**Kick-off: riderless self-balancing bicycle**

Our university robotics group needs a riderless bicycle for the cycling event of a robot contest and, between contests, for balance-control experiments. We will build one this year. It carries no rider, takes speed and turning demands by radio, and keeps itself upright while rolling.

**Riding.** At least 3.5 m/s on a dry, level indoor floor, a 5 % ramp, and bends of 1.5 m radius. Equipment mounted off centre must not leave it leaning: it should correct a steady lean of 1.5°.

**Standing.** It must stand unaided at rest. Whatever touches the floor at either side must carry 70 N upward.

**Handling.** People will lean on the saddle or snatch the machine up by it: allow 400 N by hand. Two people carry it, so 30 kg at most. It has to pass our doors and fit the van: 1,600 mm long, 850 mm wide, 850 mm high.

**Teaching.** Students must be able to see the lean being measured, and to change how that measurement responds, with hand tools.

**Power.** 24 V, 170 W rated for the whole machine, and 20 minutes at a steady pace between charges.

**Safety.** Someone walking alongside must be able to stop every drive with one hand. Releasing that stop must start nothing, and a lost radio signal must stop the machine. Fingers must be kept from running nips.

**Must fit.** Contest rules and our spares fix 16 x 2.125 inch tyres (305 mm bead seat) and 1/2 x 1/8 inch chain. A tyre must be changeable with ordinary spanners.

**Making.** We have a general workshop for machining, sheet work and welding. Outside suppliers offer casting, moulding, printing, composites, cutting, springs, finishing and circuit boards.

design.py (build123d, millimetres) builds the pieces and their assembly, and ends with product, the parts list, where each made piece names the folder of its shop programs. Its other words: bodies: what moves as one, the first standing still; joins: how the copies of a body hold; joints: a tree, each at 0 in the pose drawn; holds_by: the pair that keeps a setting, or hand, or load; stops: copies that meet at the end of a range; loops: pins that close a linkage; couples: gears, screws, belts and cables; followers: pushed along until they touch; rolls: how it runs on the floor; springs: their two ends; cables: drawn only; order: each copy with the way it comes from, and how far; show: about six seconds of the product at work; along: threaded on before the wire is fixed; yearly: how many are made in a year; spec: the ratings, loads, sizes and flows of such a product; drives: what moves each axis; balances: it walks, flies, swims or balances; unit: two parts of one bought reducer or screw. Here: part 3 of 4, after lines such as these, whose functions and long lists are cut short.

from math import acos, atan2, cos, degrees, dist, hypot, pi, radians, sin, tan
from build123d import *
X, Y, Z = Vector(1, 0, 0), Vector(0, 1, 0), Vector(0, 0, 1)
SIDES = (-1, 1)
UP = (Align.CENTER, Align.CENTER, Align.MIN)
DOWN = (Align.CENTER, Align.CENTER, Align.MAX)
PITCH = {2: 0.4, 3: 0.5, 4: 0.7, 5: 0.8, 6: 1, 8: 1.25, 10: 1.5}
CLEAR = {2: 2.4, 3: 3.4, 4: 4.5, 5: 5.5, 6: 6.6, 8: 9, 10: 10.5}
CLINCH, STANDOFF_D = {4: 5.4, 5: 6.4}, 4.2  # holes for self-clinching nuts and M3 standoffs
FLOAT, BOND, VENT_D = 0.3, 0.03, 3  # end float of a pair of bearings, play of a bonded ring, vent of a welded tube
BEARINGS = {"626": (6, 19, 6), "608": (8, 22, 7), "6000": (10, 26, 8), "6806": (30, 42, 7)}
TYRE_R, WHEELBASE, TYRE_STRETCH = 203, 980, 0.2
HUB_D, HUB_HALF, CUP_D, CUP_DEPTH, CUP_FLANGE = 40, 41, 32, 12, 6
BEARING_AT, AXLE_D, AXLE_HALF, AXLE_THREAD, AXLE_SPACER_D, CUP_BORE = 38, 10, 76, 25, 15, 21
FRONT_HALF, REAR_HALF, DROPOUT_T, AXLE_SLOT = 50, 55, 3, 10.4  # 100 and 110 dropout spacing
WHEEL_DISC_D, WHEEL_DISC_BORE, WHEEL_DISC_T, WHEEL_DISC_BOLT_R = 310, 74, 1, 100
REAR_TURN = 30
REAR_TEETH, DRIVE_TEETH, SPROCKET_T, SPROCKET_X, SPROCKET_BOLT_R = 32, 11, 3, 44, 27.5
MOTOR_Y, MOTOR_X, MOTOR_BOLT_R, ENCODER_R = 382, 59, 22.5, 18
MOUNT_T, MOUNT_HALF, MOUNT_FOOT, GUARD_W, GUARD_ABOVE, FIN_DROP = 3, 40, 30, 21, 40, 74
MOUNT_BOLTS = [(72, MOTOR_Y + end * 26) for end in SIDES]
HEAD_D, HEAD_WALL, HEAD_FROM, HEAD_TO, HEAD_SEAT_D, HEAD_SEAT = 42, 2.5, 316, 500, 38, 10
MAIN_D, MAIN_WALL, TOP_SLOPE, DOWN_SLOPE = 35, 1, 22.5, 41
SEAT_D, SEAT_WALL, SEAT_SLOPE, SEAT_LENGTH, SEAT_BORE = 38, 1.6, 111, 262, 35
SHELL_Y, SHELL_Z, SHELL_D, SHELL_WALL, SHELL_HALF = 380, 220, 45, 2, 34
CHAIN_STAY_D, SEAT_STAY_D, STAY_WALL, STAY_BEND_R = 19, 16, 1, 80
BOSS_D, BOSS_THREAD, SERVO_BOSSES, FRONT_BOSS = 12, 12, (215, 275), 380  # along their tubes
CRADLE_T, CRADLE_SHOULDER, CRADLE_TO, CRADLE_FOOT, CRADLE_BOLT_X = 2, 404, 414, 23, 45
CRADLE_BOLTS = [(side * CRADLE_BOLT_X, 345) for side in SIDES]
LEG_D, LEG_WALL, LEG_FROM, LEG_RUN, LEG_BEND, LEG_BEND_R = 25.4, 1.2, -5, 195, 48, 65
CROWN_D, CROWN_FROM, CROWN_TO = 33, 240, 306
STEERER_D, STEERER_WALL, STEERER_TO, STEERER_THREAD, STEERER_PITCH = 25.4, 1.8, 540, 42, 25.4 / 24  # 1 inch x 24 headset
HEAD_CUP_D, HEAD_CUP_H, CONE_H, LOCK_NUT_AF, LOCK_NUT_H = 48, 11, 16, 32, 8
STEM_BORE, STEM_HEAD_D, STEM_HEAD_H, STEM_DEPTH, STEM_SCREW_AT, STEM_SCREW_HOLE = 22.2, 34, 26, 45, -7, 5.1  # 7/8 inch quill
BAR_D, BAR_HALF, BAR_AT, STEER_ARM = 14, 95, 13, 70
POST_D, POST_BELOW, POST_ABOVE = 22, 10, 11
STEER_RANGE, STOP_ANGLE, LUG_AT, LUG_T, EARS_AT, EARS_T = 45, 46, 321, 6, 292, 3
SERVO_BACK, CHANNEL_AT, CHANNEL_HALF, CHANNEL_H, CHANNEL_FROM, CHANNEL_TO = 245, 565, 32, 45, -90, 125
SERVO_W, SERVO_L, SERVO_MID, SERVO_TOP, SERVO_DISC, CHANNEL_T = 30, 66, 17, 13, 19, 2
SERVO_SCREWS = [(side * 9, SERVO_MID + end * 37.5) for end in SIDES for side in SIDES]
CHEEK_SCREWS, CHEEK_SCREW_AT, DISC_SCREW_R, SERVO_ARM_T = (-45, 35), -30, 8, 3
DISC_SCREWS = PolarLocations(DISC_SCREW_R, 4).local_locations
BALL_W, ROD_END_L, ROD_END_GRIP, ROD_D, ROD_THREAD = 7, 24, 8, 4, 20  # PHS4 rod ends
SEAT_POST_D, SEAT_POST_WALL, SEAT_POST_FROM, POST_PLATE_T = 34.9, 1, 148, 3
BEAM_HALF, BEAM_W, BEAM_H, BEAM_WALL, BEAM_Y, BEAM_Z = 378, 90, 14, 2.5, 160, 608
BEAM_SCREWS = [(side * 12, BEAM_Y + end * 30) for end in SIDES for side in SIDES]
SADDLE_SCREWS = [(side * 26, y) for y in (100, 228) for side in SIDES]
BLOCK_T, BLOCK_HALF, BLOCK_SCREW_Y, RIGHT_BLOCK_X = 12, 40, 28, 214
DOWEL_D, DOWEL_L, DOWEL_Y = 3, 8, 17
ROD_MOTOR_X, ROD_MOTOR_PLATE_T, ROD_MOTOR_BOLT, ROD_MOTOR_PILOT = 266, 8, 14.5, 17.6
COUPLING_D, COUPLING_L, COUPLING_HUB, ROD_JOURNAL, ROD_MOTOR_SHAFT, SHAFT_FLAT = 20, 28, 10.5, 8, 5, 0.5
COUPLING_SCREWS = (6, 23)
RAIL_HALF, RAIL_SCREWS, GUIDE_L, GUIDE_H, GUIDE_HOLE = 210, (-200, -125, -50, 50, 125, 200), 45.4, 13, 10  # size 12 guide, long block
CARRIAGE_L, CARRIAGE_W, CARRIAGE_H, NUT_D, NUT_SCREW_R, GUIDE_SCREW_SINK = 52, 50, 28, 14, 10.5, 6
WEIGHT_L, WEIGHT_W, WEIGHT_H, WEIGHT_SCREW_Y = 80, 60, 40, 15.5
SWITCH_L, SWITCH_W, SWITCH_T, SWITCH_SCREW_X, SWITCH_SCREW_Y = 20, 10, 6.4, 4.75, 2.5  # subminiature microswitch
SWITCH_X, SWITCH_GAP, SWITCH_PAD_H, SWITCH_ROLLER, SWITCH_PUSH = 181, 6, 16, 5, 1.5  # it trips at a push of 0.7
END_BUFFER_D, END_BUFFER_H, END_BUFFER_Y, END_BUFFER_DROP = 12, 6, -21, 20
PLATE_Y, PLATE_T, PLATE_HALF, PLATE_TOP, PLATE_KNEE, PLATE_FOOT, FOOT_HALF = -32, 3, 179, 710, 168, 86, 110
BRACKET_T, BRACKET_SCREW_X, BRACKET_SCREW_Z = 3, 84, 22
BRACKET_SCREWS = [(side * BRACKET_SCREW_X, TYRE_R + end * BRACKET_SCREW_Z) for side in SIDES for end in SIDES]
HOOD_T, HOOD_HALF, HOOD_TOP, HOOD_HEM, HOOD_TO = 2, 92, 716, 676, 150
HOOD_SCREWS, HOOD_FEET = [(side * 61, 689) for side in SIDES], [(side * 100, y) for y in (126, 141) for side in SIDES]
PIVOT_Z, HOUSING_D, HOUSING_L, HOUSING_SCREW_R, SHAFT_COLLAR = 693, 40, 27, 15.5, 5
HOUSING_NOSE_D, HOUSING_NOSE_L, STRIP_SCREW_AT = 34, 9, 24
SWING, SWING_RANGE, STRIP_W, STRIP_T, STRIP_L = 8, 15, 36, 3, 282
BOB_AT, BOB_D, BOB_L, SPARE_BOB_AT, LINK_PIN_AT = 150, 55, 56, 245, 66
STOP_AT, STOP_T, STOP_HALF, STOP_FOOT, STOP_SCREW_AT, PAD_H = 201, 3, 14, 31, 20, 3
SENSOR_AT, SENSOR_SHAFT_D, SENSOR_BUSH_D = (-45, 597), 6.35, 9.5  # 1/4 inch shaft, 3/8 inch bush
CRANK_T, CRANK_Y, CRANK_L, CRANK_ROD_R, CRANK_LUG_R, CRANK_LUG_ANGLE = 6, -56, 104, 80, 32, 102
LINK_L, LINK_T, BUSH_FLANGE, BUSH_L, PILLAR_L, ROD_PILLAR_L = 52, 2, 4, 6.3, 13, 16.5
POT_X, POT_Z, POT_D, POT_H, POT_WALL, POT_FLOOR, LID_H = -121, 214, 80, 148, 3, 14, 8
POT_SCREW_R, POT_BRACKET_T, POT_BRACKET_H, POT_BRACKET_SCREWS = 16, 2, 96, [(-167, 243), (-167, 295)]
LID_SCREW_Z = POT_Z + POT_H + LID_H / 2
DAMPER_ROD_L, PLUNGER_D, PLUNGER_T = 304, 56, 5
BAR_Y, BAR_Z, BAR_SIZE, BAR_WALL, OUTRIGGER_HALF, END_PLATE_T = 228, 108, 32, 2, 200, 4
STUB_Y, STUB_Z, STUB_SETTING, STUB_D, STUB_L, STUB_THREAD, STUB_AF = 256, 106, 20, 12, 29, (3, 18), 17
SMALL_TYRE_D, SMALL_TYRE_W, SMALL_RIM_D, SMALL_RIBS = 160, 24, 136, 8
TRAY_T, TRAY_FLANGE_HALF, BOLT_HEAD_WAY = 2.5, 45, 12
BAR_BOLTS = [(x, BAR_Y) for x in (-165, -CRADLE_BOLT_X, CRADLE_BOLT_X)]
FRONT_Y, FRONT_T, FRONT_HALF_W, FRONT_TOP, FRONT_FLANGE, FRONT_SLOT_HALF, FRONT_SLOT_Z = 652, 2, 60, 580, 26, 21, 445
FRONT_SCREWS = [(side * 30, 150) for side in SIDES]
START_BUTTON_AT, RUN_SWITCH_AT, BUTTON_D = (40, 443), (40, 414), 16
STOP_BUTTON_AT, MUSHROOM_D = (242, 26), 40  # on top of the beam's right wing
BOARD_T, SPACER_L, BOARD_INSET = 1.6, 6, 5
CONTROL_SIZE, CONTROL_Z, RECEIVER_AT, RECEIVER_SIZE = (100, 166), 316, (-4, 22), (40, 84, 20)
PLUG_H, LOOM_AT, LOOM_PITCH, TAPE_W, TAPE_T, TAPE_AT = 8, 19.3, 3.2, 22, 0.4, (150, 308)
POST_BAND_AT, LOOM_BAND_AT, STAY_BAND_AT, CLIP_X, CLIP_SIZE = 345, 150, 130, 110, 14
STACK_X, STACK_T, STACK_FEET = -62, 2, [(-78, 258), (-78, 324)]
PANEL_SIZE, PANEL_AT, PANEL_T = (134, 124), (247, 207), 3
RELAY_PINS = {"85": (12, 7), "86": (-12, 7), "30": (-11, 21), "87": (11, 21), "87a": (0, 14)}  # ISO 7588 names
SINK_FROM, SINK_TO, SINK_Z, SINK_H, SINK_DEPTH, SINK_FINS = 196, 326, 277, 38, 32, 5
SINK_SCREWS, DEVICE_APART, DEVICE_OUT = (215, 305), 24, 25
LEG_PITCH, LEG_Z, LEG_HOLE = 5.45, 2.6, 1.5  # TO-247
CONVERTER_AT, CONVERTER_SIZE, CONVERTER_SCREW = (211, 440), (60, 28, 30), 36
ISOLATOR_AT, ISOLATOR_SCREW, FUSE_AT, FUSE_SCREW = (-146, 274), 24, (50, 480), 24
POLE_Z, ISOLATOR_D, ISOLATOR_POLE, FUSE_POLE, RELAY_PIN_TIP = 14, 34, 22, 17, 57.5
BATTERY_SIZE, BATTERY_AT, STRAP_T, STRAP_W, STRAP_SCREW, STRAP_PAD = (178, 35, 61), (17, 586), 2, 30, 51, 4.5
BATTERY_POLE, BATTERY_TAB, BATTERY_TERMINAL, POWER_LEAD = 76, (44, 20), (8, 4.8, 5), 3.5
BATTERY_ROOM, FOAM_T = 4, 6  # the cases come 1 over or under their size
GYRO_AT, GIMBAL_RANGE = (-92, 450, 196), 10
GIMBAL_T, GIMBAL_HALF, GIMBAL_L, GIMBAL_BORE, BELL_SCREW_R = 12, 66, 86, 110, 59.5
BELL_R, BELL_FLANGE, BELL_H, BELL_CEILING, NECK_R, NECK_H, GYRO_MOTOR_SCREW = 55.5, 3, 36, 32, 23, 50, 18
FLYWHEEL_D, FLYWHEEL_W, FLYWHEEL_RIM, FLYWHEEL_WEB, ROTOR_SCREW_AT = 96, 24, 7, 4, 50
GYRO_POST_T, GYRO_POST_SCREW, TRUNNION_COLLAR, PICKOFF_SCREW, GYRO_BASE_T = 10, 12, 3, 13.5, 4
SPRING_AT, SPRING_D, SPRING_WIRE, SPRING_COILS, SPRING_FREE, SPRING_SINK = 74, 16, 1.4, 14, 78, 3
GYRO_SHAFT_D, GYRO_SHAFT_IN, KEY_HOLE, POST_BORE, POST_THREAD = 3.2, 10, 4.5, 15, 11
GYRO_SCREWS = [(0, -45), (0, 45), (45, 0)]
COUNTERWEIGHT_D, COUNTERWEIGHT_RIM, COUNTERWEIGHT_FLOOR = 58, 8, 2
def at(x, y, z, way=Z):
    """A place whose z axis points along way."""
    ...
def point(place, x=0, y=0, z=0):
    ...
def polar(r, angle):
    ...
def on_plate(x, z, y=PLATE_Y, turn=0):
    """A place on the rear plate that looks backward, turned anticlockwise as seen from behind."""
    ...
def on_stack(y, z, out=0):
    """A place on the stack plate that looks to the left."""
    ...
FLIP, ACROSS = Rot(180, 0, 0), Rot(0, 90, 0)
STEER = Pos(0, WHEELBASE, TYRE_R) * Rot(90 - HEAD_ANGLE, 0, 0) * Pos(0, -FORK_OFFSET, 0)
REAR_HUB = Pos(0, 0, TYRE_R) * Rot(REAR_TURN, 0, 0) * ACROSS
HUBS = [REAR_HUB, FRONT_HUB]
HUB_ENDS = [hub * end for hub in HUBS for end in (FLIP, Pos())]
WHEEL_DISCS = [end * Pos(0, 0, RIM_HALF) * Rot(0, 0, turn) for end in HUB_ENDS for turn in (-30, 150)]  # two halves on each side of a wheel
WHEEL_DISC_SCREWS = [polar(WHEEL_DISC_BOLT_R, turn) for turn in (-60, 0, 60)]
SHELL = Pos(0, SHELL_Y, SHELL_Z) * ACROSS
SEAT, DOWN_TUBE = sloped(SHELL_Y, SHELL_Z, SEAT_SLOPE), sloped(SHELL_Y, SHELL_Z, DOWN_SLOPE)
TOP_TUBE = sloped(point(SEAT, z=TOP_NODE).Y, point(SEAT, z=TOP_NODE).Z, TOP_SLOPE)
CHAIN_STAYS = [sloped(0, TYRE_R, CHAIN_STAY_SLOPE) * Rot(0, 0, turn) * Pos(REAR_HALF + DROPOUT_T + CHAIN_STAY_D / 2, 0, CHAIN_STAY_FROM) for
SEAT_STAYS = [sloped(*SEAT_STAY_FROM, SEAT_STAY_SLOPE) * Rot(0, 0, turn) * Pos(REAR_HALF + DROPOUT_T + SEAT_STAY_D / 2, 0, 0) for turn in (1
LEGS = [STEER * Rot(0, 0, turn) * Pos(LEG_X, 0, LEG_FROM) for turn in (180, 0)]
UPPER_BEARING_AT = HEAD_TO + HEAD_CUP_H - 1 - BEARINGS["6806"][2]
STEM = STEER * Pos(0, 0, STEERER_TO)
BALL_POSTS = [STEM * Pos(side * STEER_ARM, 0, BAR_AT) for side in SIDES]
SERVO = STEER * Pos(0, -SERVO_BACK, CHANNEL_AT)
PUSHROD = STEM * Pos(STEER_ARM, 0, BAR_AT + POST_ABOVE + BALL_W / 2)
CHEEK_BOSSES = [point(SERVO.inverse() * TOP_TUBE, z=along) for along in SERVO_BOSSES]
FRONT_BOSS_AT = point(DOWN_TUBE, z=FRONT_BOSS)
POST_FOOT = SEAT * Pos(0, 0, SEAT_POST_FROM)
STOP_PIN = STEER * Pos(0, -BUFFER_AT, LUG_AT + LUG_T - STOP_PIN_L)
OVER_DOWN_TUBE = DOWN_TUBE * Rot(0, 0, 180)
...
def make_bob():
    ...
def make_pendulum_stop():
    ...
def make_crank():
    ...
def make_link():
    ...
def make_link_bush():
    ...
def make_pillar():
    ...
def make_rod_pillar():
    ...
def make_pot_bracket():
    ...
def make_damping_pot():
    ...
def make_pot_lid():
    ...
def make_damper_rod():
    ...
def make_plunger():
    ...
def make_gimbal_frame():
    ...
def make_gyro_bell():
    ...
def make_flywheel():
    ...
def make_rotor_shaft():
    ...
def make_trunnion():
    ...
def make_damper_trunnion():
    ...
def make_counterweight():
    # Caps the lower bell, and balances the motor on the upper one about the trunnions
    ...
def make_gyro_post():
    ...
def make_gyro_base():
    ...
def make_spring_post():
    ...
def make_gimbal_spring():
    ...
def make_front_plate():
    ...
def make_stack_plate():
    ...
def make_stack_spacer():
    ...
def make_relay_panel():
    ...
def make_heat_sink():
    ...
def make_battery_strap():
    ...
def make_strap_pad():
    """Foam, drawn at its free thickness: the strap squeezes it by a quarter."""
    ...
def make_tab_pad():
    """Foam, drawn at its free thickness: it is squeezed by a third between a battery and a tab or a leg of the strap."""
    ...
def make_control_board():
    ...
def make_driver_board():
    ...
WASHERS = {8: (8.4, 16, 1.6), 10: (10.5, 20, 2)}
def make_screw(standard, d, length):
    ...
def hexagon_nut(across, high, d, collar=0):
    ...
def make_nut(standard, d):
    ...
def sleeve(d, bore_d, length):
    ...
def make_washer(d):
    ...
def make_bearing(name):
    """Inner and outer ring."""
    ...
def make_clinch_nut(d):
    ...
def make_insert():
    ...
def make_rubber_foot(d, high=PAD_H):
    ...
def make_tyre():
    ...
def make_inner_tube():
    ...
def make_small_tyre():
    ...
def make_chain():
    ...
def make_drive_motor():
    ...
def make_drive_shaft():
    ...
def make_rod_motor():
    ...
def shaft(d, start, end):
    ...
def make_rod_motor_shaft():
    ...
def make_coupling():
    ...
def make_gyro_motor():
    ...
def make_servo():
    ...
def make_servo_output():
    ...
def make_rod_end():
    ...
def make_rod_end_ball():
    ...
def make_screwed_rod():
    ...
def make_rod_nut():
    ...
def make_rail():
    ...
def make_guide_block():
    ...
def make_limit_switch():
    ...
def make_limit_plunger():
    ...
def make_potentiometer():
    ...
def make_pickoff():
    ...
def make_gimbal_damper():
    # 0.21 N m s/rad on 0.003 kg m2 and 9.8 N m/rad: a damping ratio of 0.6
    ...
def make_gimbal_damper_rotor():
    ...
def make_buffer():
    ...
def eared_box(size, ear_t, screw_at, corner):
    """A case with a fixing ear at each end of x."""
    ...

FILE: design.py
def make_isolator():
    with BuildPart() as part:
        add(eared_box((ISOLATOR_D, ISOLATOR_D, 26), 3, ISOLATOR_SCREW, 16))
        with Locations((0, 0, 26)):
            Cylinder(9, 8, align=UP)
            Box(30, 5, 20, align=UP)
        through(6, at(0, 0, POLE_Z, Y))
    return part.part


def make_isolator_contacts():
    """Both terminal studs with the bridge that the key closes between them."""
    with BuildPart() as part:
        with Locations(at(0, 0, POLE_Z, Y)):
            Cylinder(3, 2 * ISOLATOR_POLE + 8)
    return part.part


def make_stud_boot():
    """Covers a stud with its nut and lug; the lead leaves along y."""
    reach = ISOLATOR_POLE + 4 - ISOLATOR_D / 2
    with BuildPart() as part:
        revolve(half_section([(2.9, 0), (6, 0), (6, reach + 2), (0, reach + 2), (0, reach), (2.9, reach)], [(6, reach + 2, 2)]), Axis.Z)
        bore(POWER_LEAD + 0.2, 6, at(0, 6, ISOLATOR_POLE - ISOLATOR_D / 2, Y))
    return part.part


def make_fuse_holder():
    with BuildPart() as part:
        add(eared_box((36, 18, 24), 3, FUSE_SCREW, 3))
        with Locations((0, 0, POLE_Z)):  # shrouded blade terminals
            Box(10, 2 * FUSE_POLE + 6, 7)
        bore(POWER_LEAD + 0.2, 3, *(at(0, end * (FUSE_POLE + 3), POLE_Z, end * Y) for end in SIDES))
    return part.part


def make_relay():
    with BuildPart() as part:
        with Locations((0, -28)):
            Box(36, 42, 28, align=UP)
        fillet(part.edges().filter_by(Axis.Z), 2)
        with Locations((0, -2)):
            Box(14, 16, 2, align=UP)
        with Locations(*((x, 4.5 - RELAY_PIN_TIP, z) for x, z in RELAY_PINS.values())):
            Box(6.3, 9, 0.8)
        through(CLEAR[4], (0, 0))
    return part.part


def make_power_device():
    """TO-247: a copper base and legs, moulded over all round. The legs are clipped behind the driver board."""
    tip = DEVICE_OUT - SPACER_L + 1.5
    with BuildPart() as part:
        with Locations((4.5, 0)):
            Box(21, 16, 5, align=UP)
        with Locations(*((tip - 5, k * LEG_PITCH, LEG_Z) for k in (-1, 0, 1))):
            Box(10, 1.2, 0.6)
        through(3.6, (0, 0))
    return part.part


def make_battery():
    with BuildPart() as part:
        Box(*BATTERY_SIZE, align=UP)
        fillet(part.edges(), 2.5)
        with Locations(*((side * BATTERY_POLE, 0, BATTERY_SIZE[2]) for side in SIDES)):
            Box(*BATTERY_TERMINAL, align=UP)
    return part.part


def make_terminal_boot():
    length, width, high = BATTERY_TERMINAL
    with BuildPart() as part:
        Box(length + 6, width + 6, high + 7, align=UP)
        fillet(part.edges().filter_by(Axis.Z), 3)
        Box(length - 0.2, width - 0.2, high, align=UP, mode=Mode.SUBTRACT)
        through(POWER_LEAD + 0.2, (0, 0))
    return part.part


def make_receiver():
    with BuildPart() as part:
        Box(*RECEIVER_SIZE, align=UP)
        fillet(part.edges().filter_by(Axis.Z), 6)
        fillet(part.edges().group_by(Axis.Z)[-1], 5)
    return part.part


def push_button(head_d):
    r, head = BUTTON_D / 2, head_d / 2
    with BuildPart() as part:
        revolve(half_section([(0, -24), (r - 0.5, -24), (r - 0.5, -10), (r, -10), (r, 0), (10, 0), (10, 6), (6, 6), (6, 11), (head, 11), (head, 21), (0, 21)], [(head, 21, 6)]), Axis.Z)
    return part.part


def make_stop_button():
    return push_button(MUSHROOM_D)


def make_start_button():
    return push_button(26)


def make_toggle_switch():
    with BuildPart() as part:
        revolve(half_section([(0, 0), (3, 0), (3, 8), (1.35, 8), (1.6, 18, 0.8), (0, 18)]), Axis.Z)
        Box(13, 8, 10, align=DOWN)
        Box(10, 0.8, 15, align=DOWN)
    return part.part


def make_tube_plug(d, wall, head=3):
    grip = d / 2 - wall + 0.03
    with BuildPart() as part:
        revolve(half_section([(0, -head), (d / 2, -head), (d / 2, 0), (grip, 0), (grip, 10, 0.6), (grip - 1.5, 10), (grip - 1.5, 0), (0, 0)], [(d / 2, -head, head - 0.5)]), Axis.Z)
    return part.part


def make_tape_band(d, half, room):
    """Holds leads against a tube of diameter d."""
    with BuildPart() as part:
        for grow, mode in ((TAPE_T, Mode.ADD), (0, Mode.SUBTRACT)):
            with BuildSketch():
                Circle(d / 2 + grow)
                add(outline(both_sides([polar(d / 2 + grow, 25), (half + grow, d / 2 + room + grow, 3 + grow)])))
            extrude(amount=TAPE_W, mode=mode)
    return part.part


def make_cable_clip():
    with BuildPart() as part:
        with BuildSketch(Plane.YZ):
            RectangleRounded(CLIP_SIZE, CLIP_SIZE, 1)
            RectangleRounded(CLIP_SIZE - 3, CLIP_SIZE - 3, 1, mode=Mode.SUBTRACT)
        extrude(amount=8, both=True)
    return part.part


def make_tape_patch():
    with BuildPart() as part:
        Box(66, 34, 0.4, align=UP)
    return part.part


if __name__ == "__main__":
    screws, nuts = {}, {}
    screw = lambda *size: screws.get(size) or screws.setdefault(size, make_screw(*size))
    nut = lambda *size: nuts.get(size) or nuts.setdefault(size, make_nut(*size))
    cap, button, pan, sunk, grub = (lambda d, length, s=s: screw(s, d, length) for s in ("ISO4762", "ISO7380", "ISO7045", "ISO10642", "ISO4026"))
    many = lambda piece, places: [place * piece for place in places]
    up = lambda places, z: [place * Pos(0, 0, z) for place in places]
    washer = {d: make_washer(d) for d in WASHERS}
    clinch = {d: make_clinch_nut(d) for d in CLINCH}
    inner, outer = ({name: make_bearing(name)[k] for name in BEARINGS} for k in (0, 1))
    insert, rod_end, ball = make_insert(), make_rod_end(), make_rod_end_ball()

    hub_bearings = up(HUB_ENDS, BEARING_AT)
    axle_nuts = [*up(HUB_ENDS[:2], REAR_HALF + DROPOUT_T + BRACKET_T), *up(HUB_ENDS[2:], FRONT_HALF + DROPOUT_T)]
    sprocket_bolts = [REAR_HUB * Pos(0, 0, SPROCKET_X) * spot for spot in PolarLocations(SPROCKET_BOLT_R, 3, 30)]
    disc_seats = [disc * Pos(*spot) for disc in WHEEL_DISCS for spot in WHEEL_DISC_SCREWS]
    head_bearings = up([STEER], CROWN_TO) + up([STEER], UPPER_BEARING_AT)
    tray_bolts = [at(x, y, TRAY_Z - TRAY_T, -Z) for x, y in CRADLE_BOLTS + MOUNT_BOLTS]
    brackets = [Pos(side * (REAR_HALF + DROPOUT_T), PLATE_Y + PLATE_T, TYRE_R) for side in SIDES]
    rod_end_places = [PUSHROD * Rot(0, 0, -90), PUSHROD * Pos(0, -SERVO_BACK, 0) * Rot(0, 0, 90), DAMPER]
    pivot_bearings = up([HOUSING], 0) + up([HOUSING], HOUSING_L - 7)
    rod_bearings = up(ROD_BLOCKS, BLOCK_T - 7)
    coupling = ROD * Pos(0, 0, RIGHT_BLOCK_X + BLOCK_T)
    rotor_bearings, gimbal_bearings = up(BELLS[:1], BELL_CEILING) + up(BELLS[1:], BELL_CEILING - FLOAT), up(TRUNNIONS, TRUNNION_COLLAR)
    pickoff, gimbal_damper = up(TRUNNIONS, TRUNNION_COLLAR + GYRO_POST_T)
    (counterweight, gyro_motor), gyro_base = up(BELLS, NECK_H), GYRO * Pos(0, 0, -GYRO_DROP)
    button_nut = hexagon_nut(19, 3, BUTTON_D)
    isolator, fuse, strap = Pos(*ISOLATOR_AT, TRAY_Z) * Rot(0, 0, 90), Pos(*FUSE_AT, TRAY_Z), Pos(*BATTERY_AT, TRAY_Z)

    assembly = Compound(children=[
        SHELL * make_bracket_shell(),  # Bracket shell-1
        SEAT * make_seat_tube(),  # Seat tube-1
        DOWN_TUBE * make_down_tube(),  # Down tube-1
        TOP_TUBE * make_top_tube(),  # Top tube-1
        STEER * Pos(0, 0, HEAD_FROM) * make_head_tube(),  # Head tube-1
        *many(make_chain_stay(), CHAIN_STAYS),  # Chain stay
        SEAT_STAYS[0] * make_left_seat_stay(),  # Left seat stay-1
        SEAT_STAYS[1] * make_right_seat_stay(),  # Right seat stay-1
        Pos(-REAR_HALF - DROPOUT_T, 0, TYRE_R) * make_left_dropout(),  # Left dropout-1
        Pos(REAR_HALF, 0, TYRE_R) * make_right_dropout(),  # Right dropout-1
        Pos(0, 0, TRAY_Z) * make_left_cradle(),  # Left cradle-1
        Pos(0, 0, TRAY_Z) * make_right_cradle(),  # Right cradle-1
        *many(make_servo_boss(), [TOP_TUBE * at(0, 0, along, X) for along in SERVO_BOSSES]),  # Servo boss
        DOWN_TUBE * at(0, 0, FRONT_BOSS, X) * make_front_boss(),  # Front boss-1
        STEER * Pos(0, 0, LUG_AT) * make_stop_lug(),  # Stop lug-1
        STOP_PIN * make_stop_pin(),  # Stop pin-1
        STOP_PIN * make_buffer(),  # Steering buffer-1
        *many(make_tube_plug(SHELL_D, SHELL_WALL, 1), [SHELL * end * Pos(0, 0, -SHELL_HALF) for end in (Pos(), FLIP)]),  # Shell plug
        *many(make_tube_plug(CHAIN_STAY_D, STAY_WALL), CHAIN_STAYS),  # Chain stay plug
        *many(make_tube_plug(SEAT_STAY_D, STAY_WALL), SEAT_STAYS),  # Seat stay plug
        *many(make_tube_plug(LEG_D, LEG_WALL), LEGS),  # Leg plug
        *many(make_tape_band(MAIN_D, 9, 3.8), [TOP_TUBE * Pos(0, 0, TAPE_AT[0]), DOWN_TUBE * Pos(0, 0, TAPE_AT[1])]),  # Tape band
        SEAT * Pos(0, 0, POST_BAND_AT - TAPE_W / 2) * make_tape_band(SEAT_POST_D, 9, 4),  # Post band-1
        OVER_DOWN_TUBE * Pos(0, 0, LOOM_BAND_AT - TAPE_W / 2) * make_tape_band(MAIN_D, 10, 5),  # Loom band-1
        BESIDE_STAY * Pos(0, 0, STAY_BAND_AT - TAPE_W / 2) * make_tape_band(SEAT_STAY_D, 4, 2.6),  # Stay band-1

        *many(make_headset_cup(), [STEER * Pos(0, 0, HEAD_FROM) * FLIP, STEER * Pos(0, 0, HEAD_TO)]),  # Headset cup
        *many(outer["6806"], head_bearings),  # Headset outer ring
        *many(inner["6806"], head_bearings),  # Headset inner ring
        STEM * make_steerer(),  # Steerer-1
        STEER * Pos(0, 0, CROWN_FROM) * make_crown_sleeve(),  # Crown sleeve-1
        *many(make_fork_leg(), LEGS),  # Fork leg
        *many(make_front_dropout(), [STEER * Pos(x, 0, 0) for x in (-FRONT_HALF - DROPOUT_T, FRONT_HALF)]),  # Front dropout
        STEER * Pos(0, 0, EARS_AT) * make_stop_ears(),  # Stop ears-1
        STEER * Pos(0, 0, UPPER_BEARING_AT) * make_headset_cone(),  # Headset cone-1
        STEER * Pos(0, 0, UPPER_BEARING_AT + CONE_H) * make_lock_nut(),  # Lock nut-1
        STEM * make_stem(),  # Stem-1
        STEM * at(-STEERER_D / 2, 0, STEM_SCREW_AT, -X) * cap(5, 35),  # Stem bolt-1
        STEM * at(STEERER_D / 2, 0, STEM_SCREW_AT, X) * nut("ISO10511", 5),  # Stem nut-1
        STEM * Pos(0, 0, BAR_AT) * ACROSS * make_cross_bar(),  # Cross bar-1
        STEM * Pos(0, 0, STEM_HEAD_H) * button(6, 16),  # Cross bar screw-1
        *many(make_ball_post(), BALL_POSTS),  # Ball post
        BALL_POSTS[0] * Pos(0, 0, POST_ABOVE) * cap(4, 16),  # Spare post screw-1
        BALL_POSTS[1] * Pos(0, 0, POST_ABOVE + BALL_W) * button(4, 20),  # Ball post screw-1

        *many(make_servo_cheek(), [SERVO * Pos(x, 0, 0) for x in (CHANNEL_T - CHANNEL_HALF, CHANNEL_HALF - 2 * CHANNEL_T)]),  # Servo cheek
        *many(button(5, 10), [SERVO * at(side * (CHANNEL_HALF - CHANNEL_T), boss.Y, boss.Z, side * X) for side in SIDES for boss in CHEEK_BOSSES]),  # Cheek screw
        SERVO * make_servo_channel(),  # Servo channel-1
        *many(button(4, 8), [SERVO * at(side * CHANNEL_HALF, y, CHEEK_SCREW_AT, side * X) for side in SIDES for y in CHEEK_SCREWS]),  # Channel screw
        *many(clinch[4], [SERVO * at(side * (CHANNEL_HALF - 2 * CHANNEL_T), y, CHEEK_SCREW_AT, -side * X) for side in SIDES for y in CHEEK_SCREWS]),  # Cheek nut
        SERVO * make_servo(),  # Servo-1
        SERVO * make_servo_output(),  # Servo output-1
        *many(button(4, 12), [SERVO * Pos(x, y, 3) for x, y in SERVO_SCREWS]),  # Servo screw
        *many(nut("ISO10511", 4), [SERVO * Pos(x, y, -CHANNEL_T) * FLIP for x, y in SERVO_SCREWS]),  # Servo nut
        SERVO * Pos(0, 0, SERVO_DISC) * make_servo_arm(),  # Servo arm-1
        *many(button(3, 8), [SERVO * Pos(0, 0, SERVO_DISC + SERVO_ARM_T) * spot for spot in DISC_SCREWS]),  # Servo arm screw
        *many(make_pillar(), [SERVO * Pos(STEER_ARM, 0, SERVO_DISC - PILLAR_L), CRANK_LUG]),  # Pillar
        SERVO * Pos(STEER_ARM, 0, SERVO_DISC - PILLAR_L - BALL_W) * FLIP * button(4, 30),  # Arm pin screw-1
        SERVO * Pos(STEER_ARM, 0, SERVO_DISC + SERVO_ARM_T) * nut("ISO10511", 4),  # Arm pin nut-1
        PUSHROD * at(0, ROD_END_GRIP - ROD_END_L, 0, -Y) * make_pushrod(),  # Pushrod-1
        *many(rod_end, rod_end_places),  # Rod end
        *many(ball, rod_end_places),  # Rod end ball
        *many(nut("ISO4032", 4), [place * at(ROD_END_L, 0, 0, X) for place in rod_end_places]),  # Rod lock nut

        *many(make_wheel(), HUBS),  # Wheel
        *many(make_inner_tube(), HUBS),  # Inner tube
        *many(make_tyre(), HUBS),  # Tyre
        *many(make_hub_cup(), up(HUB_ENDS, HUB_HALF)),  # Hub cup
        *many(make_wheel_disc(), WHEEL_DISCS),  # Wheel disc
        *many(insert, disc_seats),  # Disc insert
        *many(button(5, 8), up(disc_seats, WHEEL_DISC_T)),  # Disc screw
        *many(outer["6000"], hub_bearings),  # Hub outer ring
        *many(inner["6000"], hub_bearings),  # Hub inner ring
        *many(make_axle(), HUBS),  # Axle
        *many(make_rear_spacer(), up(hub_bearings[:2], 8)),  # Rear spacer
        *many(make_front_spacer(), up(hub_bearings[2:], 8)),  # Front spacer
        *many(washer[10], axle_nuts),  # Axle washer
        *many(nut("ISO10511", 10), up(axle_nuts, 2)),  # Axle nut
        *many(insert, sprocket_bolts),  # Wheel insert
        REAR_HUB * Pos(0, 0, SPROCKET_X) * Rot(0, 0, 270 - REAR_TURN) * make_rear_sprocket(),  # Rear sprocket-1
        *many(button(5, 12), up(sprocket_bolts, SPROCKET_T)),  # Sprocket screw
        Location(Plane.YZ.offset(SPROCKET_X + SPROCKET_T / 2)) * Pos(0, TYRE_R) * make_chain(),  # Chain-1
        Pos(MOTOR_X - MOUNT_T, MOTOR_Y, TRAY_Z) * make_motor_mount(),  # Motor mount-1
        MOTOR * make_drive_motor(),  # Drive motor-1
        MOTOR * make_drive_shaft(),  # Drive motor shaft-1
        *many(button(5, 10), [MOTOR * FLIP * Pos(0, 0, MOUNT_T) * spot for spot in PolarLocations(MOTOR_BOLT_R, 4, 45)]),  # Drive motor screw
        MOTOR * Pos(0, 0, SPROCKET_X - MOTOR_X) * make_drive_sprocket(),  # Drive sprocket-1
        MOTOR * Pos(0, 0, SPROCKET_X - MOTOR_X) * FLIP * nut("ISO4032", 8),  # Sprocket nut-1

        Pos(0, 0, TRAY_Z - TRAY_T) * make_tray(),  # Tray-1
        *many(clinch[4], [at(x, y, TRAY_Z - TRAY_T, -Z) for x, y in TRAY_CLINCHES]),  # Tray clinch nut
        *many(clinch[5], [at(x, FRONT_Y - TRAY_T, z, -Y) for x, z in FRONT_SCREWS]),  # Flange nut
        *many(cap(6, 16), tray_bolts),  # Tray bolt
        *many(nut("ISO10511", 6), [Pos(x, y, TRAY_Z + t) for spots, t in ((CRADLE_BOLTS, CRADLE_T), (MOUNT_BOLTS, MOUNT_T), (BAR_BOLTS[:1], 0), (BAR_BOLTS[1:], CRADLE_T)) for x, y in spots]),  # Tray nut
        Pos(0, BAR_Y, BAR_Z) * make_outrigger_bar(),  # Outrigger bar-1
        *many(cap(6, 16), [at(x, y, BAR_Z + BAR_SIZE / 2 - BAR_WALL, -Z) for x, y in BAR_BOLTS]),  # Outrigger bolt
        *many(make_outrigger_plate(), [Pos(x, STUB_Y, STUB_Z) for x in (-OUTRIGGER_HALF - END_PLATE_T, OUTRIGGER_HALF)]),  # Outrigger plate
        *many(make_stub_axle(), up(STUBS, 1.6)),  # Stub axle
        *many(washer[8], [*STUBS, *up(STUBS, -END_PLATE_T - 1.6)]),  # Stub washer
        *many(nut("ISO10511", 8), [stub * FLIP for stub in up(STUBS, -END_PLATE_T - 1.6)]),  # Stub nut
        *many(make_outrigger_wheel(), up(STUBS, 2)),  # Outrigger wheel
        *many(make_small_tyre(), up(STUBS, STUB_L + 1.2 - SMALL_TYRE_W / 2)),  # Outrigger tyre

        POST_FOOT * make_seat_post(),  # Seat post-1
        POST_FOOT * make_post_core(),  # Post core-1
        Pos(0, 0, BEAM_Z) * make_post_plate(),  # Post plate-1
        Pos(0, 0, BEAM_Z + POST_PLATE_T) * make_post_rib(),  # Post rib-1
        at(STACK_X, SEAT_BOLT.Y, SEAT_BOLT.Z, -X) * cap(6, 90),  # Seat bolt-1
        at(SEAT_D / 2, SEAT_BOLT.Y, SEAT_BOLT.Z, X) * nut("ISO10511", 6),  # Seat nut-1
        Pos() * make_saddle(),  # Saddle-1
        *many(insert, [at(x, y, BEAM_Z + POST_PLATE_T, -Z) for x, y in SADDLE_SCREWS]),  # Saddle insert
        *many(button(5, 10), [at(x, y, BEAM_Z, -Z) for x, y in SADDLE_SCREWS]),  # Saddle screw
        Pos(0, BEAM_Y, BEAM_Z) * make_beam(),  # Beam-1
        *many(clinch[4], [at(x, y, BEAM_Z - BEAM_WALL, -Z) for x, y in BEAM_SCREWS + HOOD_FEET]),  # Beam nut
        *many(button(4, 8), [Pos(x, y, BEAM_Z + POST_PLATE_T) for x, y in BEAM_SCREWS]),  # Beam screw
        *many(make_cable_clip(), CLIPS),  # Cable clip
        WEB * make_rail(),  # Rail-1
        WEB * make_guide_block(),  # Guide block-1
        *many(button(4, 8), [WEB * Pos(x, 0, BEAM_WALL) for x in RAIL_SCREWS]),  # Rail screw
        *many(make_switch_pad(), SWITCHES),  # Switch pad
        *many(make_limit_switch(), SWITCHES),  # Limit switch
        *many(make_limit_plunger(), SWITCHES),  # Limit plunger
        *many(make_end_stop(), END_STOPS),  # End stop
        *many(button(4, 12), [WEB * Pos(x, y, BEAM_WALL) for x, y in END_STOP_SCREWS]),  # End stop screw
        *many(make_rubber_foot(END_BUFFER_D, END_BUFFER_H), [WEB * at(side * END_FACE, END_BUFFER_Y, -END_BUFFER_DROP, side * X) for side in SIDES]),  # End buffer
        *many(cap(2, 25), [WEB * at(x, y, -SWITCH_PAD_H - SWITCH_T, -Z) for x, y in SWITCH_HOLES]),  # Switch screw
        STOP_BUTTON * make_stop_button(),  # Stop button-1
        STOP_BUTTON * Pos(0, 0, -BEAM_WALL) * FLIP * button_nut,  # Stop button nut-1
        *many(make_rod_block(), ROD_BLOCKS),  # Rod block
        *many(button(4, 12), [WEB * Pos(x, y, BEAM_WALL) for x, y in BLOCK_SCREWS]),  # Block screw
        *many(shaft(DOWEL_D, 0, DOWEL_L), [WEB * Pos(x, y, BEAM_WALL - DOWEL_L) for x, y in BLOCK_DOWELS]),  # Block dowel
        *many(outer["608"], rod_bearings),  # Rod outer ring
        *many(inner["608"], rod_bearings),  # Rod inner ring
        ROD * make_screwed_rod(),  # Screwed rod-1
        ROD_BLOCKS[0] * Pos(0, 0, BLOCK_T) * nut("ISO10511", 8),  # Rod retaining nut-1
        ROD * Pos(0, 0, CARRIAGE_L / 2) * make_rod_nut(),  # Rod nut-1
        *many(cap(3, 10), [ROD * Pos(0, side * NUT_SCREW_R, CARRIAGE_L / 2 + 4) for side in SIDES]),  # Rod nut screw
        CARRIAGE * make_carriage(),  # Carriage-1
        *many(cap(3, 25), [CARRIAGE * FLIP * Pos(0, 0, CARRIAGE_H - GUIDE_SCREW_SINK) * spot for spot in GridLocations(2 * GUIDE_HOLE, 2 * GUIDE_HOLE, 2, 2)]),  # Carriage screw
        CARRIAGE * Pos(0, 0, -CARRIAGE_H) * make_balance_weight(),  # Balance weight-1
        *many(cap(5, 50), [CARRIAGE * at(0, side * WEIGHT_SCREW_Y, -CARRIAGE_H - WEIGHT_H, -Z) for side in SIDES]),  # Weight screw
        coupling * make_coupling(),  # Coupling-1
        *many(grub(4, 6), [coupling * at(d / 2 - SHAFT_FLAT + 6, 0, z, X) for d, z in zip((ROD_JOURNAL, ROD_MOTOR_SHAFT), COUPLING_SCREWS)]),  # Coupling screw
        ROD_MOTOR * Pos(0, 0, -ROD_MOTOR_PLATE_T) * make_rod_motor_plate(),  # Rod motor plate-1
        ROD_MOTOR * make_rod_motor(),  # Rod motor-1
        ROD_MOTOR * make_rod_motor_shaft(),  # Rod motor shaft-1
        *many(button(4, 14), [ROD_MOTOR * at(side * ROD_MOTOR_BOLT, 0, -ROD_MOTOR_PLATE_T, -Z) for side in SIDES]),  # Rod motor screw

        on_plate(0, 0) * make_rear_plate(),  # Rear plate-1
        *many(clinch[5], [at(x, PLATE_Y + PLATE_T, z, Y) for x, z in HOOD_SCREWS + STOP_SCREWS]),  # Plate nut
        *many(clinch[4], [at(x, PLATE_Y + PLATE_T, z, Y) for x, z in POT_BRACKET_SCREWS]),  # Pot bracket nut
        on_plate(108, 660, turn=19) * make_tape_patch(),  # Tape patch-1
        brackets[0] * make_left_plate_bracket(),  # Left plate bracket-1
        brackets[1] * make_plate_bracket(),  # Plate bracket-1
        *many(button(5, 14), [on_plate(x, z) for x, z in BRACKET_SCREWS]),  # Bracket screw
        *many(nut("ISO10511", 5), [at(x, PLATE_Y + PLATE_T + BRACKET_T, z, Y) for x, z in BRACKET_SCREWS]),  # Bracket nut
        Pos(0, 0, BEAM_Z) * make_hood(),  # Hood-1
        *many(pan(5, 8), [on_plate(x, z, PLATE_Y - HOOD_T) for x, z in HOOD_SCREWS]),  # Hood screw
        *many(button(4, 8), [Pos(x, y, BEAM_Z + HOOD_T) for x, y in HOOD_FEET]),  # Hood foot screw
        HOUSING * make_pendulum_housing(),  # Pendulum housing-1
        *many(button(4, 16), [at(side * HOUSING_SCREW_R, PLATE_Y + PLATE_T, PIVOT_Z, Y) for side in SIDES]),  # Housing screw
        *many(outer["608"], pivot_bearings),  # Pivot outer ring
        *many(inner["608"], pivot_bearings),  # Pivot inner ring
        HOUSING * Pos(0, 0, 7) * make_bearing_sleeve(),  # Bearing sleeve-1
        PENDULUM * make_pendulum_shaft(),  # Pendulum shaft-1
        HOUSING * FLIP * nut("ISO10511", 8),  # Pivot nut-1
        PENDULUM * make_pendulum_strip(),  # Pendulum strip-1
        PENDULUM * Pos(0, 0, STRIP_T) * washer[8],  # Strip washer-1
        PENDULUM * Pos(0, 0, STRIP_T + 1.6) * nut("ISO10511", 8),  # Strip nut-1
        PENDULUM * Pos(0, -STRIP_SCREW_AT, STRIP_T) * pan(4, 10),  # Strip screw-1
        PENDULUM * Pos(0, -STRIP_SCREW_AT, 0) * FLIP * nut("ISO10511", 4),  # Strip screw nut-1
        PENDULUM * Pos(0, -BOB_AT, STRIP_T) * make_bob(),  # Bob-1
        PENDULUM * Pos(0, -BOB_AT, 0) * FLIP * button(6, 16),  # Bob screw-1
        *many(make_pendulum_stop(), STOPS),  # Pendulum stop
        *many(pan(5, 10), [stop * Pos(STOP_SCREW_AT, 0, STOP_T) for stop in STOPS]),  # Stop screw
        *many(make_rubber_foot(10), [stop * at(0, 0, PLATE_Y - STRIP_Y + STRIP_T / 2, X) for stop in STOPS]),  # Stop pad
        on_plate(*SENSOR_AT, PLATE_Y + PLATE_T) * make_potentiometer(),  # Potentiometer-1
        on_plate(*SENSOR_AT, PLATE_Y + PLATE_T) * shaft(SENSOR_SHAFT_D, -4.9, PLATE_Y + PLATE_T - CRANK_Y),  # Potentiometer shaft-1
        on_plate(*SENSOR_AT) * hexagon_nut(13, 2.5, SENSOR_BUSH_D),  # Potentiometer nut-1
        CRANK * make_crank(),  # Crank-1
        CRANK * at(SENSOR_SHAFT_D / 2 + 6, 0, -CRANK_T / 2, X) * grub(3, 6),  # Crank screw-1
        *many(make_link_bush(), LINK_BUSHES),  # Link bush
        LINK * make_link(),  # Link-1
        LINK_BUSHES[0] * Pos(0, 0, BUSH_L) * button(4, 16),  # Strip pin screw-1
        PENDULUM * Pos(0, -LINK_PIN_AT, 0) * FLIP * nut("ISO10511", 4),  # Strip pin nut-1
        LINK_BUSHES[1] * Pos(0, 0, BUSH_L) * button(4, 25),  # Crank pin screw-1
        CRANK_PIN * make_rod_pillar(),  # Rod pillar-1
        CRANK_PIN * Pos(0, 0, ROD_PILLAR_L + BALL_W) * button(4, 30),  # Damper pin screw-1
        DAMPER * at(ROD_END_L - ROD_END_GRIP, 0, 0, X) * make_damper_rod(),  # Damper rod-1
        PLUNGER * make_plunger(),  # Plunger-1
        PLUNGER * FLIP * nut("ISO4032", 4),  # Plunger nut-1
        PLUNGER * Pos(0, 0, PLUNGER_T) * nut("ISO10511", 4),  # Plunger lock nut-1
        Pos(POT_X, PLATE_Y, POT_Z - POT_BRACKET_T) * make_pot_bracket(),  # Pot bracket-1
        *many(pan(4, 8), [on_plate(x, z, PLATE_Y - POT_BRACKET_T) for x, z in POT_BRACKET_SCREWS]),  # Pot bracket screw
        POT * make_damping_pot(),  # Damping pot-1
        *many(button(4, 10), [POT * at(side * POT_SCREW_R, 0, -POT_BRACKET_T, -Z) for side in SIDES]),  # Pot screw
        POT * Pos(0, 0, POT_H) * make_pot_lid(),  # Pot lid-1
        at(POT_X, PLATE_Y + PLATE_T, LID_SCREW_Z, Y) * button(4, 14),  # Lid screw-1

        gyro_base * make_gyro_base(),  # Gyro base-1
        *many(clinch[4], [gyro_base * Pos(x, y) for x, y in GYRO_SCREWS]),  # Gyro base nut
        *many(button(4, 10), [at(GYRO_AT[0] + x, GYRO_AT[1] + y, TRAY_Z - TRAY_T, -Z) for x, y in GYRO_SCREWS]),  # Gyro base screw
        *many(make_gyro_post(), gimbal_bearings),  # Gyro post
        *many(sunk(4, 12), [gyro_base * at(x, y, -GYRO_BASE_T, -Z) for x, y in [*GYRO_POST_SCREWS, (0, -SPRING_AT), (0, SPRING_AT)]]),  # Gyro post screw
        *many(make_spring_post(), SPRING_SEATS),  # Spring post
        *many(make_rubber_foot(8), [seat * FLIP for seat in up(SPRING_SEATS, SPRING_POST_H)]),  # Gimbal pad
        *many(make_gimbal_spring(), SPRING_SEATS),  # Gimbal spring
        *many(outer["626"], gimbal_bearings),  # Gimbal outer ring
        *many(inner["626"], gimbal_bearings),  # Gimbal inner ring
        TRUNNIONS[0] * make_trunnion(),  # Trunnion-1
        TRUNNIONS[1] * make_damper_trunnion(),  # Damper trunnion-1
        GYRO * make_gimbal_frame(),  # Gimbal frame-1
        *many(make_gyro_bell(), BELLS),  # Gyro bell
        *many(cap(3, 8), [bell * Pos(0, 0, BELL_FLANGE) * spot for bell in BELLS for spot in PolarLocations(BELL_SCREW_R, 4, 45)]),  # Bell screw
        *many(outer["608"], rotor_bearings),  # Rotor outer ring
        *many(inner["608"], rotor_bearings),  # Rotor inner ring
        GYRO * make_rotor_shaft(),  # Rotor shaft-1
        GYRO * make_flywheel(),  # Flywheel-1
        *many(grub(3, 3), [GYRO * at(side * 4.6, 0, ROTOR_SCREW_AT, side * X) for side in SIDES]),  # Rotor screw
        gyro_motor * make_gyro_motor(),  # Gyro motor-1
        gyro_motor * shaft(GYRO_SHAFT_D, -11, 7.9),  # Gyro motor shaft-1
        *many(cap(3, 8), [gyro_motor * Pos(0, end * GYRO_MOTOR_SCREW, 2) for end in SIDES]),  # Gyro motor screw
        pickoff * make_pickoff(),  # Pickoff-1
        pickoff * Pos(0, 0, 1.05) * sleeve(12, 5.98, 5.9),  # Pickoff rotor-1
        *many(button(3, 8), [pickoff * Pos(side * PICKOFF_SCREW, 0, 2) for side in SIDES]),  # Pickoff screw
        gimbal_damper * make_gimbal_damper(),  # Gimbal damper-1
        gimbal_damper * Pos(0, 0, 1.05) * make_gimbal_damper_rotor(),  # Gimbal damper rotor-1
        *many(button(3, 8), [gimbal_damper * Pos(side * PICKOFF_SCREW, 0, 2) for side in SIDES]),  # Gimbal damper screw
        counterweight * make_counterweight(),  # Counterweight-1
        *many(button(3, 8), [counterweight * Pos(0, end * GYRO_MOTOR_SCREW, COUNTERWEIGHT_FLOOR) for end in SIDES]),  # Counterweight screw

        Pos(0, FRONT_Y, 0) * make_front_plate(),  # Front plate-1
        *many(button(5, 10), [at(side * FRONT_HALF_W, FRONT_BOSS_AT.Y, FRONT_BOSS_AT.Z, side * X) for side in SIDES]),  # Front boss screw
        *many(button(5, 8), [at(x, FRONT_Y + FRONT_T, z, Y) for x, z in FRONT_SCREWS]),  # Front plate screw
        *many(sleeve(STANDOFF_D, 3, SPACER_L + STACK_T), up(SPACERS, -STACK_T)),  # Standoff
        *many(pan(3, 8), [*up(SPACERS[:8], SPACER_L + BOARD_T), *up(SPACERS[8:], SPACER_L + PANEL_T)]),  # Board screw
        CONTROL * make_control_board(),  # Control board-1
        CONTROL * Pos(*RECEIVER_AT, BOARD_T) * make_receiver(),  # Receiver-1
        on_plate(*START_BUTTON_AT, FRONT_Y) * make_start_button(),  # Start button-1
        on_plate(*START_BUTTON_AT, FRONT_Y + FRONT_T) * FLIP * button_nut,  # Start button nut-1
        on_plate(*RUN_SWITCH_AT, FRONT_Y + FRONT_T) * make_toggle_switch(),  # Run switch-1
        on_plate(*RUN_SWITCH_AT, FRONT_Y) * hexagon_nut(9, 2, 6),  # Run switch nut-1
        Pos(STACK_X, 0, 0) * make_stack_plate(),  # Stack plate-1
        *many(button(4, 8), [Pos(x, y, TRAY_Z + STACK_T) for x, y in STACK_FEET]),  # Stack screw
        at(STACK_X + STACK_T, SEAT_BOLT.Y, SEAT_BOLT.Z, X) * make_stack_spacer(),  # Stack spacer-1
        DRIVER * make_driver_board(),  # Driver board-1
        PANEL * make_relay_panel(),  # Relay panel-1
        *many(make_relay(), RELAY_PLACES),  # Relay
        *many(pan(4, 12), up(RELAY_PLACES, 2)),  # Relay screw
        *many(nut("ISO10511", 4), [relay * FLIP for relay in up(RELAY_PLACES, -PANEL_T)]),  # Relay nut
        Pos(STACK_X, 0, SINK_Z) * make_heat_sink(),  # Heat sink-1
        *many(pan(3, 8), [at(STACK_X + STACK_T, y, SINK_SCREW_Z, X) for y in SINK_SCREWS]),  # Heat sink screw
        DEVICES[0] * make_power_device(),  # Drive MOSFET-1
        DEVICES[1] * make_power_device(),  # Freewheel diode-1
        *many(pan(3, 8), up(DEVICES, 5)),  # Device screw
        on_stack(*CONVERTER_AT) * eared_box(CONVERTER_SIZE, 3, CONVERTER_SCREW, 2),  # Converter-1
        *many(pan(4, 8), [on_stack(y, z, 3) for y, z in CONVERTER_SCREWS]),  # Converter screw
        *many(clinch[4], [at(STACK_X + STACK_T, y, z, X) for y, z in CONVERTER_SCREWS]),  # Converter nut
        isolator * make_isolator(),  # Isolator-1
        isolator * make_isolator_contacts(),  # Isolator contacts-1
        *many(make_stud_boot(), [isolator * Location(Plane((0, -side * ISOLATOR_D / 2, POLE_Z), x_dir=side * X, z_dir=-side * Y)) for side in SIDES]),  # Stud boot
        fuse * make_fuse_holder(),  # Fuse holder-1
        *many(pan(4, 8), [unit * Pos(side * reach, 0, 3) for unit, reach in ((isolator, ISOLATOR_SCREW), (fuse, FUSE_SCREW)) for side in SIDES]),  # Unit screw
        *many(make_battery(), BATTERIES),  # Battery
        *many(make_terminal_boot(), POLES),  # Terminal boot
        *many(make_tab_pad(), [strap * Rot(0, 0, turn) * Pos(out, 0, BATTERY_TAB[1] - TRAY_T - 7) for out, turns in ((TAB_HALF, (180, 0)), (BATTERY_SIZE[1] + FOAM_T, (-90, 90))) for turn in turns]),  # Tab pad
        strap * Pos(0, 0, BATTERY_SIZE[2] + STRAP_PAD - FOAM_T) * make_strap_pad(),  # Strap pad-1
        strap * make_battery_strap(),  # Battery strap-1
        *many(button(4, 8), [strap * Pos(0, end * STRAP_SCREW, STRAP_T) for end in SIDES]),  # Strap screw
    ])

# ---------------------------------------------------------------- the product
STEEL, TURNING_STEEL, BAR_ALLOY, SHEET_ALLOY, ACETAL = "mild steel S235", "free-cutting steel 11SMnPb30", "aluminium 6061-T6", "aluminium 5052-H32", "acetal (POM)"
YELLOW, BLACK, GREY = "#e3d21e paint", "#1b1b1d paint", "#625f50 paint"


def made(material, finish, *names):
    return {name: {"folder": name.lower().replace(" ", "_"), "material": material, "finish": finish} for name in names}


def bought(what, *names, **more):
    return {name: {"bought": what, **more} for name in names}


def thread(male, d, start, end, pitch=None):
    return {"male": male, "d": d, "pitch": pitch or PITCH[d], "from": list(start), "to": list(end)}


def face_threads(d, places, start, end):
    return [thread(False, d, point(place, z=start), point(place, z=end)) for place in places]


def each(name, *numbers):
    """Copies by number; a single number stands for all up to it."""
    return [f"{name}-{k}" for k in (range(1, numbers[0] + 1) if len(numbers) == 1 else numbers)]


def one(*names):
    return [f"{name}-1" for name in names]


def put(copies, way=None, travel=40, **more):
    return {"put": [copies] if isinstance(copies, str) else copies, **({"from": list(way), "travel": travel} if way is not None else {}), **more}


def group(name, *steps):
    return {"group": name, "steps": list(steps)}

def sides(name, travel=40, first=1, way=X):
    """A left and a right copy, each from its own side."""
    return [put(f"{name}-{first}", -way, travel), put(f"{name}-{first + 1}", way, travel)]


def bearing(name, k):
    return [f"{name} outer ring-{k}", f"{name} inner ring-{k}"]


def hinge(name, on, moves, where, axis, limits=None, **more):
    return {"name": name, "type": "hinge", "on": on, "moves": moves, "at": list(where), "axis": list(axis), **({"range": limits} if limits else {}), **more}


def wheel_steps(k, spacer_name):
    left, right = 2 * k - 1, 2 * k
    return [put(f"Wheel-{k}"), *([put(each("Wheel insert", 3), X, 20)] if k == 1 else []),
            put(each("Disc insert", *range(12 * k - 11, 12 * k - 5)), -X, 20), put(each("Disc insert", *range(12 * k - 5, 12 * k + 1)), X, 20), *sides("Hub cup", 30, left),
            put(f"Inner tube-{k}", in_place="opened"), put(f"Tyre-{k}", in_place="opened"),
            put(bearing("Hub", left), -X, 20), put(f"Axle-{k}", X, 170), put(bearing("Hub", right), X, 50), *sides(spacer_name, 40),
            *(step for way, first in ((-X, 4 * k - 3), (X, 4 * k - 1))
              for step in (put(each("Wheel disc", first, first + 1), way, 60), put(each("Disc screw", *range(3 * first - 2, 3 * first + 4)), way, 20)))]


pieces = {
    **made(STEEL, YELLOW, "Bracket shell", "Seat tube", "Down tube", "Top tube", "Head tube", "Chain stay", "Left seat stay", "Right seat stay", "Left dropout", "Right dropout",
           "Left cradle", "Right cradle", "Servo boss", "Front boss", "Stop lug", "Stop pin", "Steerer", "Crown sleeve", "Fork leg", "Front dropout", "Stop ears"),
    **made(STEEL, BLACK, "Seat post", "Post plate", "Post rib"),
    **made("aluminium 6063-T6", BLACK, "Outrigger bar"),
    **made(SHEET_ALLOY, BLACK, "Outrigger plate"),
    **made(SHEET_ALLOY, YELLOW, "Wheel disc"),
    **made(STEEL, "blackened steel", "Balance weight"),
    **made("steel C45", "blackened steel", "Rear sprocket", "Drive sprocket"),
    **made(STEEL, "zinc steel", "Pushrod"),
    **made("stainless steel 304", "stainless steel", "Damper rod"),
    **made(TURNING_STEEL, "chrome", "Headset cup", "Headset cone", "Lock nut"),
    **made(TURNING_STEEL, "zinc steel", "Stub axle", "Pendulum shaft", "Trunnion", "Damper trunnion", "Rotor shaft", "Flywheel"),
    **made("steel C45", "zinc steel", "Axle"),
    **made(TURNING_STEEL, "#3a3d40 paint", "Bob"),
    **made(TURNING_STEEL, BLACK, "Counterweight"),
    **made(BAR_ALLOY, "aluminium", "Stem", "Cross bar", "Ball post", "Servo arm", "Pillar", "Rod pillar", "Front spacer", "Rear spacer", "Rod block", "Rod motor plate", "Carriage",
           "Pendulum housing", "Bearing sleeve", "Pendulum strip", "Crank", "Stack spacer", "Spring post", "Post core", "End stop", "Switch pad"),
    **made(BAR_ALLOY, BLACK, "Hub cup", "Gimbal frame", "Gyro bell", "Gyro post", "Gyro base"),
    **made(BAR_ALLOY, GREY, "Rear plate"),
    **made("aluminium 6063-T6", "aluminium", "Beam", "Heat sink"),
    **made(SHEET_ALLOY, "aluminium", "Servo channel", "Servo cheek", "Motor mount", "Plate bracket", "Left plate bracket", "Hood", "Pendulum stop", "Pot bracket", "Battery strap"),
    **made(SHEET_ALLOY, GREY, "Front plate", "Stack plate", "Tray"),
    **made("brass C360", "brass", "Link bush"),
    **made("brass C260", "brass", "Link"),
    **made(ACETAL, "#e9e8dc plastic", "Damping pot", "Pot lid", "Plunger"),
    **made("phenolic laminate", "#b9a56b plastic", "Relay panel"),
    **made("PA12", YELLOW, "Wheel"),
    **made("PA12", "#f0eed8 plastic", "Outrigger wheel"),
    **made("PA12", BLACK, "Saddle"),
    **made("foam", "black foam", "Strap pad", "Tab pad"),
    **made("spring steel", "steel", "Gimbal spring"),
    **made("FR4", "#9a7226 plastic", "Control board", "Driver board"),

    **bought("tyre 16 x 2.125 inch, block tread, run at 2 bar", "Tyre", material="rubber NR", finish="black rubber", grams=520),
    **bought("inner tube 16 inch with Schrader valve", "Inner tube", material="rubber", finish="black rubber", grams=110),
    **bought("solid tyre 160 x 24", "Outrigger tyre", material="rubber NR", finish="#3c3d38 rubber", grams=140),
    **bought("roller chain 1/2 x 1/8 inch, 82 links", "Chain", material="steel", finish="blackened steel", grams=310),
    **bought("sealed ball bearing 6806 30 x 42 x 7", "Headset outer ring", "Headset inner ring", material="steel", finish="steel", grams=12),
    **bought("BEARING 6000", "Hub outer ring", "Hub inner ring"),
    **bought("BEARING 608", "Rod outer ring", "Rod inner ring", "Pivot outer ring", "Pivot inner ring", "Rotor outer ring", "Rotor inner ring"),
    **bought("BEARING 626", "Gimbal outer ring", "Gimbal inner ring"),
    **bought(name := "DC motor 24 V 120 W 3000 rpm with 5:1 planetary gearbox and Hall encoder", "Drive motor", material="steel", finish="black paint", grams=1475,
             threads=face_threads(5, PolarLocations(MOTOR_BOLT_R, 4, 45), 0, 9)),
    **bought(name, "Drive motor shaft", material="steel", finish="steel", grams=25, threads=[thread(True, 8, (0, 0, -15), (0, 0, -23))]),
    **bought(name := "DC motor 24 V 20 W 1800 rpm with 200-line encoder", "Rod motor", material="steel", finish="black paint", grams=385,
             threads=face_threads(4, [Pos(side * ROD_MOTOR_BOLT, 0) for side in SIDES], 0, 9)),
    **bought(name, "Rod motor shaft", material="steel", finish="steel", grams=5),
    **bought("Oldham coupling 20 x 28, bores 8 and 5, 1.2 N m", "Coupling", material="aluminium", finish="aluminium", grams=18,
             threads=[thread(False, 4, (COUPLING_D / 2, 0, z), (d / 2, 0, z)) for d, z in zip((ROD_JOURNAL, ROD_MOTOR_SHAFT), COUPLING_SCREWS)]),
    **bought(name := "flanged DC motor 24 V 12 W 8000 rpm", "Gyro motor", material="steel", finish="zinc steel", grams=74),
    **bought(name, "Gyro motor shaft", material="steel", finish="steel", grams=1.2),
    **bought(name := "large-scale servo 7.4 V 5.9 N m 0.14 s with disc horn", "Servo", material="PA6", finish="black plastic", grams=160),
    **bought(name, "Servo output", material="aluminium", finish="aluminium", grams=10, threads=face_threads(3, DISC_SCREWS, SERVO_DISC, SERVO_TOP + 0.5)),
    **bought(name := "rod end PHS4, M4 female", "Rod end", material="steel", finish="zinc steel", grams=7, threads=[thread(False, 4, (ROD_END_L, 0, 0), (ROD_END_L - 10, 0, 0))]),
    **bought(name, "Rod end ball", material="steel", finish="steel", grams=2),
    **bought(name := "lead screw Tr10 x 8 with machined ends and flange nut", "Screwed rod", material="steel", finish="blackened steel", grams=320,
             threads=[thread(True, 8, (0, 0, -BEAM_HALF), (0, 0, -BEAM_HALF - 11))]),
    **bought(name, "Rod nut", material="phosphor bronze", finish="brass", grams=30),
    **bought(name := "linear ball guide size 12, long block, tapped rail 420", "Rail", material="steel", finish="steel", grams=280,
             threads=face_threads(4, [Pos(x, 0) for x in RAIL_SCREWS], 0, -7)),
    **bought(name, "Guide block", material="steel", finish="steel", grams=54, threads=face_threads(3, GridLocations(2 * GUIDE_HOLE, 2 * GUIDE_HOLE, 2, 2), -GUIDE_H, 4 - GUIDE_H)),
    **bought(name := "low-torque potentiometer 10k linear, 2 mN m, 24 mm, 6.35 shaft", "Potentiometer", material="steel", finish="zinc steel", grams=18,
             threads=[thread(True, SENSOR_BUSH_D, (0, 0, 0), (0, 0, 9), 25.4 / 32)]),
    **bought(name, "Potentiometer shaft", material="aluminium", finish="aluminium", grams=4),
    **bought("panel nut 3/8-32", "Potentiometer nut", material="brass", finish="zinc steel", grams=2, threads=[thread(False, SENSOR_BUSH_D, (0, 0, 0), (0, 0, 2.5), 25.4 / 32)]),
    **bought("hollow-shaft potentiometer 10k, conductive plastic, 300 degrees, 6 mm bore", "Pickoff", "Pickoff rotor", material="PA6", finish="#c9b39a plastic", grams=3),
    **bought("two-way rotary viscous damper 0.21 N m s/rad (0.45 N m at 20 rpm), 6 mm D bore", "Gimbal damper", "Gimbal damper rotor", material="acetal (POM)", finish="black plastic", grams=7),
    **bought(name := "roller microswitch 5 V 0.1 A", "Limit switch", material="PA6", finish="black plastic", grams=2),
    **bought(name, "Limit plunger", material="PA6", finish="red plastic"),
    **bought("latching mushroom stop button 16 mm, normally closed, 24 V 10 A", "Stop button", material="PA6", finish="red plastic", grams=24,
             threads=[thread(True, BUTTON_D, (0, 0, 0), (0, 0, -10), 1)]),
    **bought("momentary push button 16 mm, 24 V 5 A", "Start button", material="PA6", finish="black plastic", grams=18, threads=[thread(True, BUTTON_D, (0, 0, 0), (0, 0, -10), 1)]),
    **bought("panel nut M16 x 1", "Stop button nut", "Start button nut", material="brass", finish="zinc steel", grams=2.5, threads=[thread(False, BUTTON_D, (0, 0, 0), (0, 0, 3), 1)]),
    **bought("toggle switch 24 V 2 A, M6 bush", "Run switch", material="PA6", finish="zinc steel", grams=4, threads=[thread(True, 6, (0, 0, 0), (0, 0, 8), 0.75)]),
    **bought("panel nut M6 x 0.75", "Run switch nut", material="brass", finish="zinc steel", threads=[thread(False, 6, (0, 0, 0), (0, 0, 2), 0.75)]),
    **bought("radio receiver 5 V, 4 channels, in a foam sleeve with adhesive back", "Receiver", material="ABS", finish="#b5b398 plastic", grams=35),
    **bought("changeover relay 24 V 30 A with fixing tab", "Relay", material="PA6", finish="#56585a plastic", grams=45),
    **bought("logic-level MOSFET 100 V 40 A, TO-247 insulated", "Drive MOSFET", material="copper", finish="black plastic", grams=5),
    **bought("Schottky diode 100 V 30 A, TO-247 insulated", "Freewheel diode", material="copper", finish="black plastic", grams=5),
    **bought("DC converter 24 V to 7.4 V 8 A", "Converter", material="aluminium", finish="#a9a990 paint", grams=90),
    **bought(name := "key isolator switch 24 V 50 A", "Isolator", material="PA6", finish="#9a9c96 plastic", grams=48),
    **bought(name, "Isolator contacts", material="brass", finish="brass", grams=12),
    **bought("shrouded fuse holder with 20 A blade fuse", "Fuse holder", material="PA6", finish="black plastic", grams=20),
    **bought("sealed lead-acid battery 12 V 2.1 Ah", "Battery", material="ABS", finish="black plastic", grams=900),
    **bought("insulating boot for a 4.8 mm battery tab", "Terminal boot", material="rubber EPDM", finish="black rubber", grams=1.5),
    **bought("insulating boot for an M6 stud", "Stud boot", material="rubber EPDM", finish="black rubber", grams=1),
    **bought("rubber sleeve 20 x 11.6 x 30", "Steering buffer", material="rubber EPDM", finish="black rubber", grams=7),
